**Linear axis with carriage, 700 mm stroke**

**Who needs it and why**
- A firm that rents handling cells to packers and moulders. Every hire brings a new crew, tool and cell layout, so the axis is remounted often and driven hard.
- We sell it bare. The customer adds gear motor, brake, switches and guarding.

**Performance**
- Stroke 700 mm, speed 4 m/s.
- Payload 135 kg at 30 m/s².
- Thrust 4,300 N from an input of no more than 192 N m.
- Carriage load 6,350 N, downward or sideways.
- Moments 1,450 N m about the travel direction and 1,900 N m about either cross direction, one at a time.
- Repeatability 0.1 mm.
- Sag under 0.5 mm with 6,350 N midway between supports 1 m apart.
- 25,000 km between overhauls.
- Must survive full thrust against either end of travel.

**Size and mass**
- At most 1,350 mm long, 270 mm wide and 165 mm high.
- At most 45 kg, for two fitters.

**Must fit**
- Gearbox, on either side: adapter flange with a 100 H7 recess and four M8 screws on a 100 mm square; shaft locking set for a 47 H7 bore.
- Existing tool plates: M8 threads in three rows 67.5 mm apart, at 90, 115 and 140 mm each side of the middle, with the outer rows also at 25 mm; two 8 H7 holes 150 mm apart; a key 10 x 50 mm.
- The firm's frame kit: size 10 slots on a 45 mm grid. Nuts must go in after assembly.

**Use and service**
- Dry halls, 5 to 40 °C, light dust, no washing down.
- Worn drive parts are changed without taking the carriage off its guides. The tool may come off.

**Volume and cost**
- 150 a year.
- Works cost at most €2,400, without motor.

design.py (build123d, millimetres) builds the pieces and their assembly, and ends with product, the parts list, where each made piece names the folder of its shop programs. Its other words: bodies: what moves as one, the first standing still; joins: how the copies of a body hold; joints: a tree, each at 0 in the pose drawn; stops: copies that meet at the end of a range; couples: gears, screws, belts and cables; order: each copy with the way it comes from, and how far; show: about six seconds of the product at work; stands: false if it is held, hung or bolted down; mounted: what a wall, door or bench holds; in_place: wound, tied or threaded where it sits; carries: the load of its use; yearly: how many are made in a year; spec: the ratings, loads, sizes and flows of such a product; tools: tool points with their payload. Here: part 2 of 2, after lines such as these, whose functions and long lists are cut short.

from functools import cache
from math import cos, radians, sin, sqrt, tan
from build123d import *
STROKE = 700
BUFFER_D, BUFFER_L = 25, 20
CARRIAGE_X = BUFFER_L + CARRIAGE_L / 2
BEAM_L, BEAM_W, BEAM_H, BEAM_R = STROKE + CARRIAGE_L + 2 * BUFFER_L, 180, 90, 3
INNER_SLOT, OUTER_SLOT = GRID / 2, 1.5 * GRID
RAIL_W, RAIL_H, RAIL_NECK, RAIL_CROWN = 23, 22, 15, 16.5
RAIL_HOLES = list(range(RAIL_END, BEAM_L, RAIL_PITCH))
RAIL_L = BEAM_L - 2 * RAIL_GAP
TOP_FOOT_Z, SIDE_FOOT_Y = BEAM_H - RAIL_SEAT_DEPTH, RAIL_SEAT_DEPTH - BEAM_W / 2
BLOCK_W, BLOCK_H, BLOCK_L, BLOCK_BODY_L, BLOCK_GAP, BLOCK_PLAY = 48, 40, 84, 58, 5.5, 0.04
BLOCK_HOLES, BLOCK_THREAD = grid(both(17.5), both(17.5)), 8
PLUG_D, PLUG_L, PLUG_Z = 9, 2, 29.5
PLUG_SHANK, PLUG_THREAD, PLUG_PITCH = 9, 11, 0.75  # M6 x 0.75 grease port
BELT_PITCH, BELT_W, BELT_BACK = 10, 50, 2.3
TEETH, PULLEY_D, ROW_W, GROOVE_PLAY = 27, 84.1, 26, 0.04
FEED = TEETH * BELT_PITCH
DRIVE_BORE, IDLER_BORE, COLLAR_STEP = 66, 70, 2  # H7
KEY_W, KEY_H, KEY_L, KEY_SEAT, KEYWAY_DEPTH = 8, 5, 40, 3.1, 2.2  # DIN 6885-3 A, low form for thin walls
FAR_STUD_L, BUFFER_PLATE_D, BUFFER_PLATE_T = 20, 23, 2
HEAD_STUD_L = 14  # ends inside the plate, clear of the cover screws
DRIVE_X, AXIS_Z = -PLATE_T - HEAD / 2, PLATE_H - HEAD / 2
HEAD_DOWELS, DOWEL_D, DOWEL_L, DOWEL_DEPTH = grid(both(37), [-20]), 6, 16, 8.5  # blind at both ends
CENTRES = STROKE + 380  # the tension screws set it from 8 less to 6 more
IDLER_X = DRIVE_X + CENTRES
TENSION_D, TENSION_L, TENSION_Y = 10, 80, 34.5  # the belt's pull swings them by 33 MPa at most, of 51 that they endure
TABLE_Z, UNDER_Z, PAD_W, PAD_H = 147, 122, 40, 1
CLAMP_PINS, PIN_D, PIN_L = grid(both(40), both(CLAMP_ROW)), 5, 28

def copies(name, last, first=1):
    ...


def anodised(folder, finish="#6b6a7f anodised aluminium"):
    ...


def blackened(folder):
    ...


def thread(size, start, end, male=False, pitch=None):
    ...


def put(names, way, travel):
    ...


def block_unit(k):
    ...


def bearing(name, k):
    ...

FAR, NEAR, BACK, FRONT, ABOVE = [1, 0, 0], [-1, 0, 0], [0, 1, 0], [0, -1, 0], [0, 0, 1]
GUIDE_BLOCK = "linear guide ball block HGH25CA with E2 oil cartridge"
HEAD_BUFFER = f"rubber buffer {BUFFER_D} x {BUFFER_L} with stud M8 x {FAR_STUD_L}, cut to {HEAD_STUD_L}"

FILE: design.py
FAR_BUFFER = f"rubber buffer {BUFFER_D} x {BUFFER_L} with stud M8 x {FAR_STUD_L}"
HUB_BEARING = "ball bearing 6012-2RS C4, 60 x 95 x 18"  # C 30 kN
SLEEVE_BEARING = "double-row ball bearing 3206-2RS C4, 30 x 62 x 23.8"  # C 30 kN
PULLEY = f"timing pulley for offset helical teeth, pitch {BELT_PITCH}, {TEETH} teeth, {2 * ROW_W} wide"
BRIGHT = "#d8dadd zinc steel"
THRUST, GUIDE_LOAD, TORQUE, PAYLOAD = 4300, 6350, 192, 135  # N, N, N m, kg
BELT_PULL = 12800  # N: both spans, at full pretension and thrust
TURN = STROKE * 360 / FEED

product = {
    "name": "Belt-driven linear axis 90 x 180 with guides at right angles",
    "yearly": 150,
    "pieces": {
        "Beam": {"folder": "beam", "material": "aluminium 6063-T6", "finish": "aluminium"},
        "Nut strip": {"folder": "nut_strip", "material": "steel C45", "finish": "zinc steel"},
        "Drive end plate": anodised("drive_end_plate"),
        "Far end plate": anodised("far_end_plate"),
        "Head housing": anodised("head_housing"),
        "Head cover": anodised("head_cover"),
        "Drive hub": blackened("drive_hub"),
        "Idler sleeve": blackened("idler_sleeve"),
        "Idler axle": blackened("idler_axle"),
        "Middle spacer": blackened("middle_spacer"),
        "Side spacer": blackened("side_spacer"),
        "Tension guard": anodised("tension_guard"),
        "Idler housing": anodised("idler_housing"),
        "Idler cover": anodised("idler_cover"),
        "Carriage plate": anodised("carriage_plate"),
        "Side bracket": anodised("side_bracket"),
        "Clamp saddle": anodised("clamp_saddle", "aluminium"),
        "Clamp jaw": anodised("clamp_jaw", "aluminium"),
        "Rail": {"bought": f"linear guide profile rail HGR25 x {RAIL_L}", "material": "hardened steel", "finish": "#d2d6dc polished steel", "grams": 3400},
        "Ball block": {"bought": GUIDE_BLOCK, "material": "hardened steel", "finish": "steel", "grams": 470,
                       "threads": [thread(6, [x, y, BLOCK_H], [x, y, BLOCK_H - BLOCK_THREAD]) for x, y in BLOCK_HOLES]},
        "Block end caps": {"bought": GUIDE_BLOCK, "material": "acetal (POM)", "finish": "#565654 plastic", "grams": 65,
                           "threads": [thread(6, [-BLOCK_L / 2, 0, PLUG_Z], [PLUG_THREAD - BLOCK_L / 2, 0, PLUG_Z], pitch=PLUG_PITCH)]},
        "Grease plug": {"bought": GUIDE_BLOCK, "material": "steel", "finish": "zinc steel", "grams": 3,
                        "threads": [thread(6, [0, 0, 0], [0, 0, -PLUG_SHANK], male=True, pitch=PLUG_PITCH)]},
        "Belt": {"bought": f"toothed belt, offset helical teeth, pitch {BELT_PITCH}, {BELT_W} wide, {2 * CENTRES + FEED} long, polyurethane with steel cords",
                 "material": "TPU", "finish": "#23487c plastic", "grams": 730},
        "Drive pulley": {"bought": f"{PULLEY}, bored {DRIVE_BORE} H7 with keyway", "material": "steel C45", "finish": "blackened steel", "grams": 650},
        "Idler pulley": {"bought": f"{PULLEY}, bored {IDLER_BORE} H7", "material": "steel C45", "finish": "blackened steel", "grams": 480},
        "Head buffer": {"bought": HEAD_BUFFER, "material": "rubber NR", "finish": "black rubber", "grams": 11},
        "Head buffer stud": {"bought": HEAD_BUFFER, "material": "steel", "finish": "zinc steel", "grams": 12,
                             "threads": [thread(8, [0, 0, 0], [0, 0, -HEAD_STUD_L], male=True)]},
        "Far buffer": {"bought": FAR_BUFFER, "material": "rubber NR", "finish": "black rubber", "grams": 11},
        "Far buffer stud": {"bought": FAR_BUFFER, "material": "steel", "finish": "zinc steel", "grams": 14,
                            "threads": [thread(8, [0, 0, 0], [0, 0, -FAR_STUD_L], male=True)]},
        "Drive bearing inner ring": {"bought": HUB_BEARING, "material": "bearing steel 100Cr6", "finish": "steel", "grams": 150},
        "Drive bearing outer ring": {"bought": HUB_BEARING, "material": "bearing steel 100Cr6", "finish": "steel", "grams": 270},
        "Idler bearing inner ring": {"bought": SLEEVE_BEARING, "material": "bearing steel 100Cr6", "finish": "steel", "grams": 100},
        "Idler bearing outer ring": {"bought": SLEEVE_BEARING, "material": "bearing steel 100Cr6", "finish": "steel", "grams": 190},
        "Drive key": {"bought": f"parallel key DIN 6885-3 A {KEY_W} x {KEY_H} x {KEY_L}", "material": "steel C45", "finish": "steel", "grams": 12},
        "Slot nut": {"bought": "T-slot nut M6 for slot 10", "material": "steel", "finish": "zinc steel", "grams": 19,
                     "threads": [thread(6, [0, 0, 4.5], [0, 0, -6])]},
        "Head dowel": {"bought": f"ISO2338 {DOWEL_D}x{DOWEL_L}"},
        "Clamp pin": {"bought": f"pull dowel pin DIN 7979 D {PIN_D} x {PIN_L}", "material": "hardened steel", "finish": "blackened steel", "grams": 4},
        "Rail screw": {"bought": "ISO4762 M6x25", "finish": "blackened steel"},
        "Top block screw": {"bought": "ISO4762 M6x16", "finish": "blackened steel"},
        "Side block screw": {"bought": "ISO4762 M6x16", "finish": "blackened steel"},
        "Bracket screw": {"bought": "ISO4762 M8x30", "finish": BRIGHT},
        "Clamp screw": {"bought": "ISO4762 M6x35", "finish": BRIGHT},
        "Closing screw": {"bought": "ISO4762 M4x12", "finish": BRIGHT},
        "End plate screw": {"bought": "ISO4762 M8x30", "finish": BRIGHT},
        "Head screw": {"bought": "ISO4762 M8x20", "finish": BRIGHT},
        "Head cover screw": {"bought": "ISO10642 M8x16", "finish": BRIGHT},
        "Tension screw": {"bought": f"ISO4017 M{TENSION_D}x{TENSION_L}", "finish": BRIGHT},
        "Tension washer": {"bought": f"ISO7089 M{TENSION_D}", "finish": BRIGHT},
        "Guard screw": {"bought": "ISO10642 M4x12", "finish": BRIGHT},
        "Idler housing screw": {"bought": "ISO4762 M6x20", "finish": BRIGHT},
        "Idler cover screw": {"bought": "ISO4762 M4x25", "finish": BRIGHT},
    },
    "bodies": {
        "frame": ["Beam-1"],
        "carriage": ["Carriage plate-1", "Clamp saddle-1", "Clamp jaw-1", *copies("Side bracket", 2),
                     *(name for k in range(1, 5) for name in block_unit(k)), *copies("Top block screw", 8),
                     *copies("Side block screw", 8), *copies("Bracket screw", 6), *copies("Clamp screw", 12),
                     *copies("Closing screw", 4), *copies("Clamp pin", 4)],
        "drive pulley": ["Drive hub-1", "Drive key-1", "Drive pulley-1", *copies("Drive bearing inner ring", 2)],
        "idler pulley": ["Idler sleeve-1", "Idler pulley-1", *copies("Idler bearing outer ring", 2)],
    },
    "joins": [
        *([name, "Drive hub-1", "press"] for name in ["Drive pulley-1", *copies("Drive bearing inner ring", 2)]),
        *([name, "Idler sleeve-1", "press"] for name in ["Idler pulley-1", *copies("Idler bearing outer ring", 2)]),
        *([name, "Clamp saddle-1", "press"] for name in copies("Clamp pin", 4)),
    ],
    "joints": [
        {"name": "travel", "type": "slide", "on": "frame", "moves": "carriage", "at": [CARRIAGE_X, OUTER_SLOT, TOP_FOOT_Z + RAIL_H], "axis": FAR, "range": [0, STROKE]},
        {"name": "input", "type": "hinge", "on": "frame", "moves": "drive pulley", "at": [DRIVE_X, 0, AXIS_Z], "axis": BACK, "range": [0, TURN]},
        {"name": "idler", "type": "hinge", "on": "frame", "moves": "idler pulley", "at": [IDLER_X, 0, AXIS_Z], "axis": BACK},
    ],
    "stops": [
        {"joint": "travel", "at": 0, "between": ["Carriage plate-1", "Head buffer-1"]},
        {"joint": "travel", "at": STROKE, "between": ["Carriage plate-1", "Far buffer-1"]},
    ],
    "couples": [
        {"follows": "idler", "drive": "input", "ratio": 1, "between": ["Idler pulley-1", "Drive pulley-1"], "belt": "Belt-1"},
        {"follows": "travel", "drive": "input", "ratio": FEED / 360, "between": ["Clamp jaw-1", "Drive pulley-1"], "belt": "Belt-1"},
    ],
    # No supply, cables or drives: motor, brake, encoder, limit switches and guarding are the buyer's.
    "tools": [{"on": "Carriage plate-1", "at": [CARRIAGE_X, 0, TABLE_Z], "payload_kg": PAYLOAD}],
    "order": [
        put("Beam-1", ABOVE, 100),
        put(copies("Nut strip", 2), NEAR, BEAM_L + 10),
        put(copies("Slot nut", 2), FAR, 150),
        # Each rail is pushed against its seat's shoulder while its screws are tightened.
        put("Rail-1", ABOVE, 40),
        put(copies("Rail screw", len(RAIL_HOLES)), ABOVE, 45),
        put("Rail-2", FRONT, 40),
        put(copies("Rail screw", 2 * len(RAIL_HOLES), len(RAIL_HOLES) + 1), FRONT, 45),
        *(put(block_unit(k), NEAR, 360) for k in (2, 1, 4, 3)),
        put("Idler housing-1", ABOVE, 80),
        put(copies("Idler housing screw", 2), ABOVE, 40),
        {"group": "idler", "steps": [
            {"put": ["Idler sleeve-1"]},
            put("Idler pulley-1", FRONT, 70),
            put(bearing("Idler", 1), BACK, 35),
            put("Middle spacer-1", FRONT, 50),
            put(bearing("Idler", 2), FRONT, 35),
            put("Idler axle-1", FRONT, 85),
            put("Side spacer-1", BACK, 25),
            put("Side spacer-2", FRONT, 25)]},
        put("@idler", FAR, 120),
        put("Far end plate-1", FAR, 30),
        put(copies("End plate screw", 8, 5), FAR, 45),
        put(copies("Idler housing screw", 4, 3), FAR, 35),
        put(copies("Tension washer", 2), FAR, 15),
        put(copies("Tension screw", 2), FAR, 100),
        {"group": "drive pulley", "steps": [
            {"put": ["Drive hub-1"]},
            put("Drive key-1", FAR, 20),
            put("Drive pulley-1", FRONT, 85),
            put(bearing("Drive", 1), BACK, 30)]},
        {"group": "head", "steps": [
            {"put": ["Head housing-1"]},
            put("@drive pulley", BACK, 110),
            # Pressed by its inner ring, with the hub's other end on the anvil.
            put(bearing("Drive", 2), FRONT, 30),
            put(copies("Head dowel", 2), FAR, 25),
            put("Drive end plate-1", FAR, 30),
            put(copies("Head screw", 4), FAR, 40),
            *(put([f"Head buffer-{k}", f"Head buffer stud-{k}"], FAR, 40) for k in (1, 2))]},
        put("@head", NEAR, 60),
        put(copies("End plate screw", 4), NEAR, 170),
        # The jaw lies on a packing bar on the beam, and both ends of the belt are laid in its grooves from above.
        put("Clamp jaw-1", ABOVE, 40),
        {"put": ["Belt-1"], "in_place": "threaded"},
        put("Clamp saddle-1", ABOVE, 40),
        put(copies("Closing screw", 4), ABOVE, 25),
        put(copies("Clamp pin", 4), ABOVE, 20),
        put("Idler cover-1", ABOVE, 50),
        put(copies("Idler cover screw", 6), ABOVE, 50),
        *(put([f"Far buffer-{k}", f"Far buffer stud-{k}"], NEAR, 40) for k in (1, 2)),
        put("Carriage plate-1", ABOVE, 40),
        put(copies("Top block screw", 8), ABOVE, 35),
        put(copies("Clamp screw", 12), ABOVE, 55),
        put(copies("Side bracket", 2), FRONT, 50),
        put(copies("Side block screw", 8), FRONT, 35),
        # The block screws are only snug until these have drawn each bracket up to its ear, and are tightened last.
        put(copies("Bracket screw", 6), ABOVE, 50),
        put("Tension guard-1", FAR, 20),
        put(copies("Guard screw", 2), FAR, 25),
        put("Head cover-1", BACK, 70),
        put(copies("Head cover screw", 4), BACK, 70),
        put("Head cover-2", FRONT, 120),
        put(copies("Head cover screw", 8, 5), FRONT, 120),
    ],
    "show": [
        {"move": {"input": TURN}, "seconds": 1.8},
        {"move": {"input": TURN / 3}, "seconds": 1.3},
        {"move": {"input": 2 * TURN / 3}, "seconds": 1.1},
        {"move": {"input": 0}, "seconds": 1.8},
    ],
    "carries": [{"on": ["Carriage plate-1"], "newtons": GUIDE_LOAD}],
    "stands": False,
    "mounted": ["Beam-1"],
    "spec": {
        "size": [STROKE + 514, 239.5, 147],
        "grams": 24400 + 22 * STROKE,
        "mates": [["Head housing-1", "holes 100"], ["Carriage plate-1", "M8"]],
        # The torque is taken at the pulley, whatever motor is fitted; some 4 N m of drag leave about 4370 N at the carriage
        "work": [{"drive": "input", "by": "motor", "out": "travel", "travel": STROKE, "newtons": THRUST, "rated": 1000 * TORQUE}],
        "loads": [{"on": "Carriage plate-1", "newtons": GUIDE_LOAD, "way": FRONT, "at": [CARRIAGE_X, 0, TABLE_Z]},
                  {"on": "Idler axle-1", "newtons": BELT_PULL, "way": NEAR, "at": [IDLER_X, 0, AXIS_Z]},
                  {"joint": "input", "newton_metres": TORQUE}],
    },
}
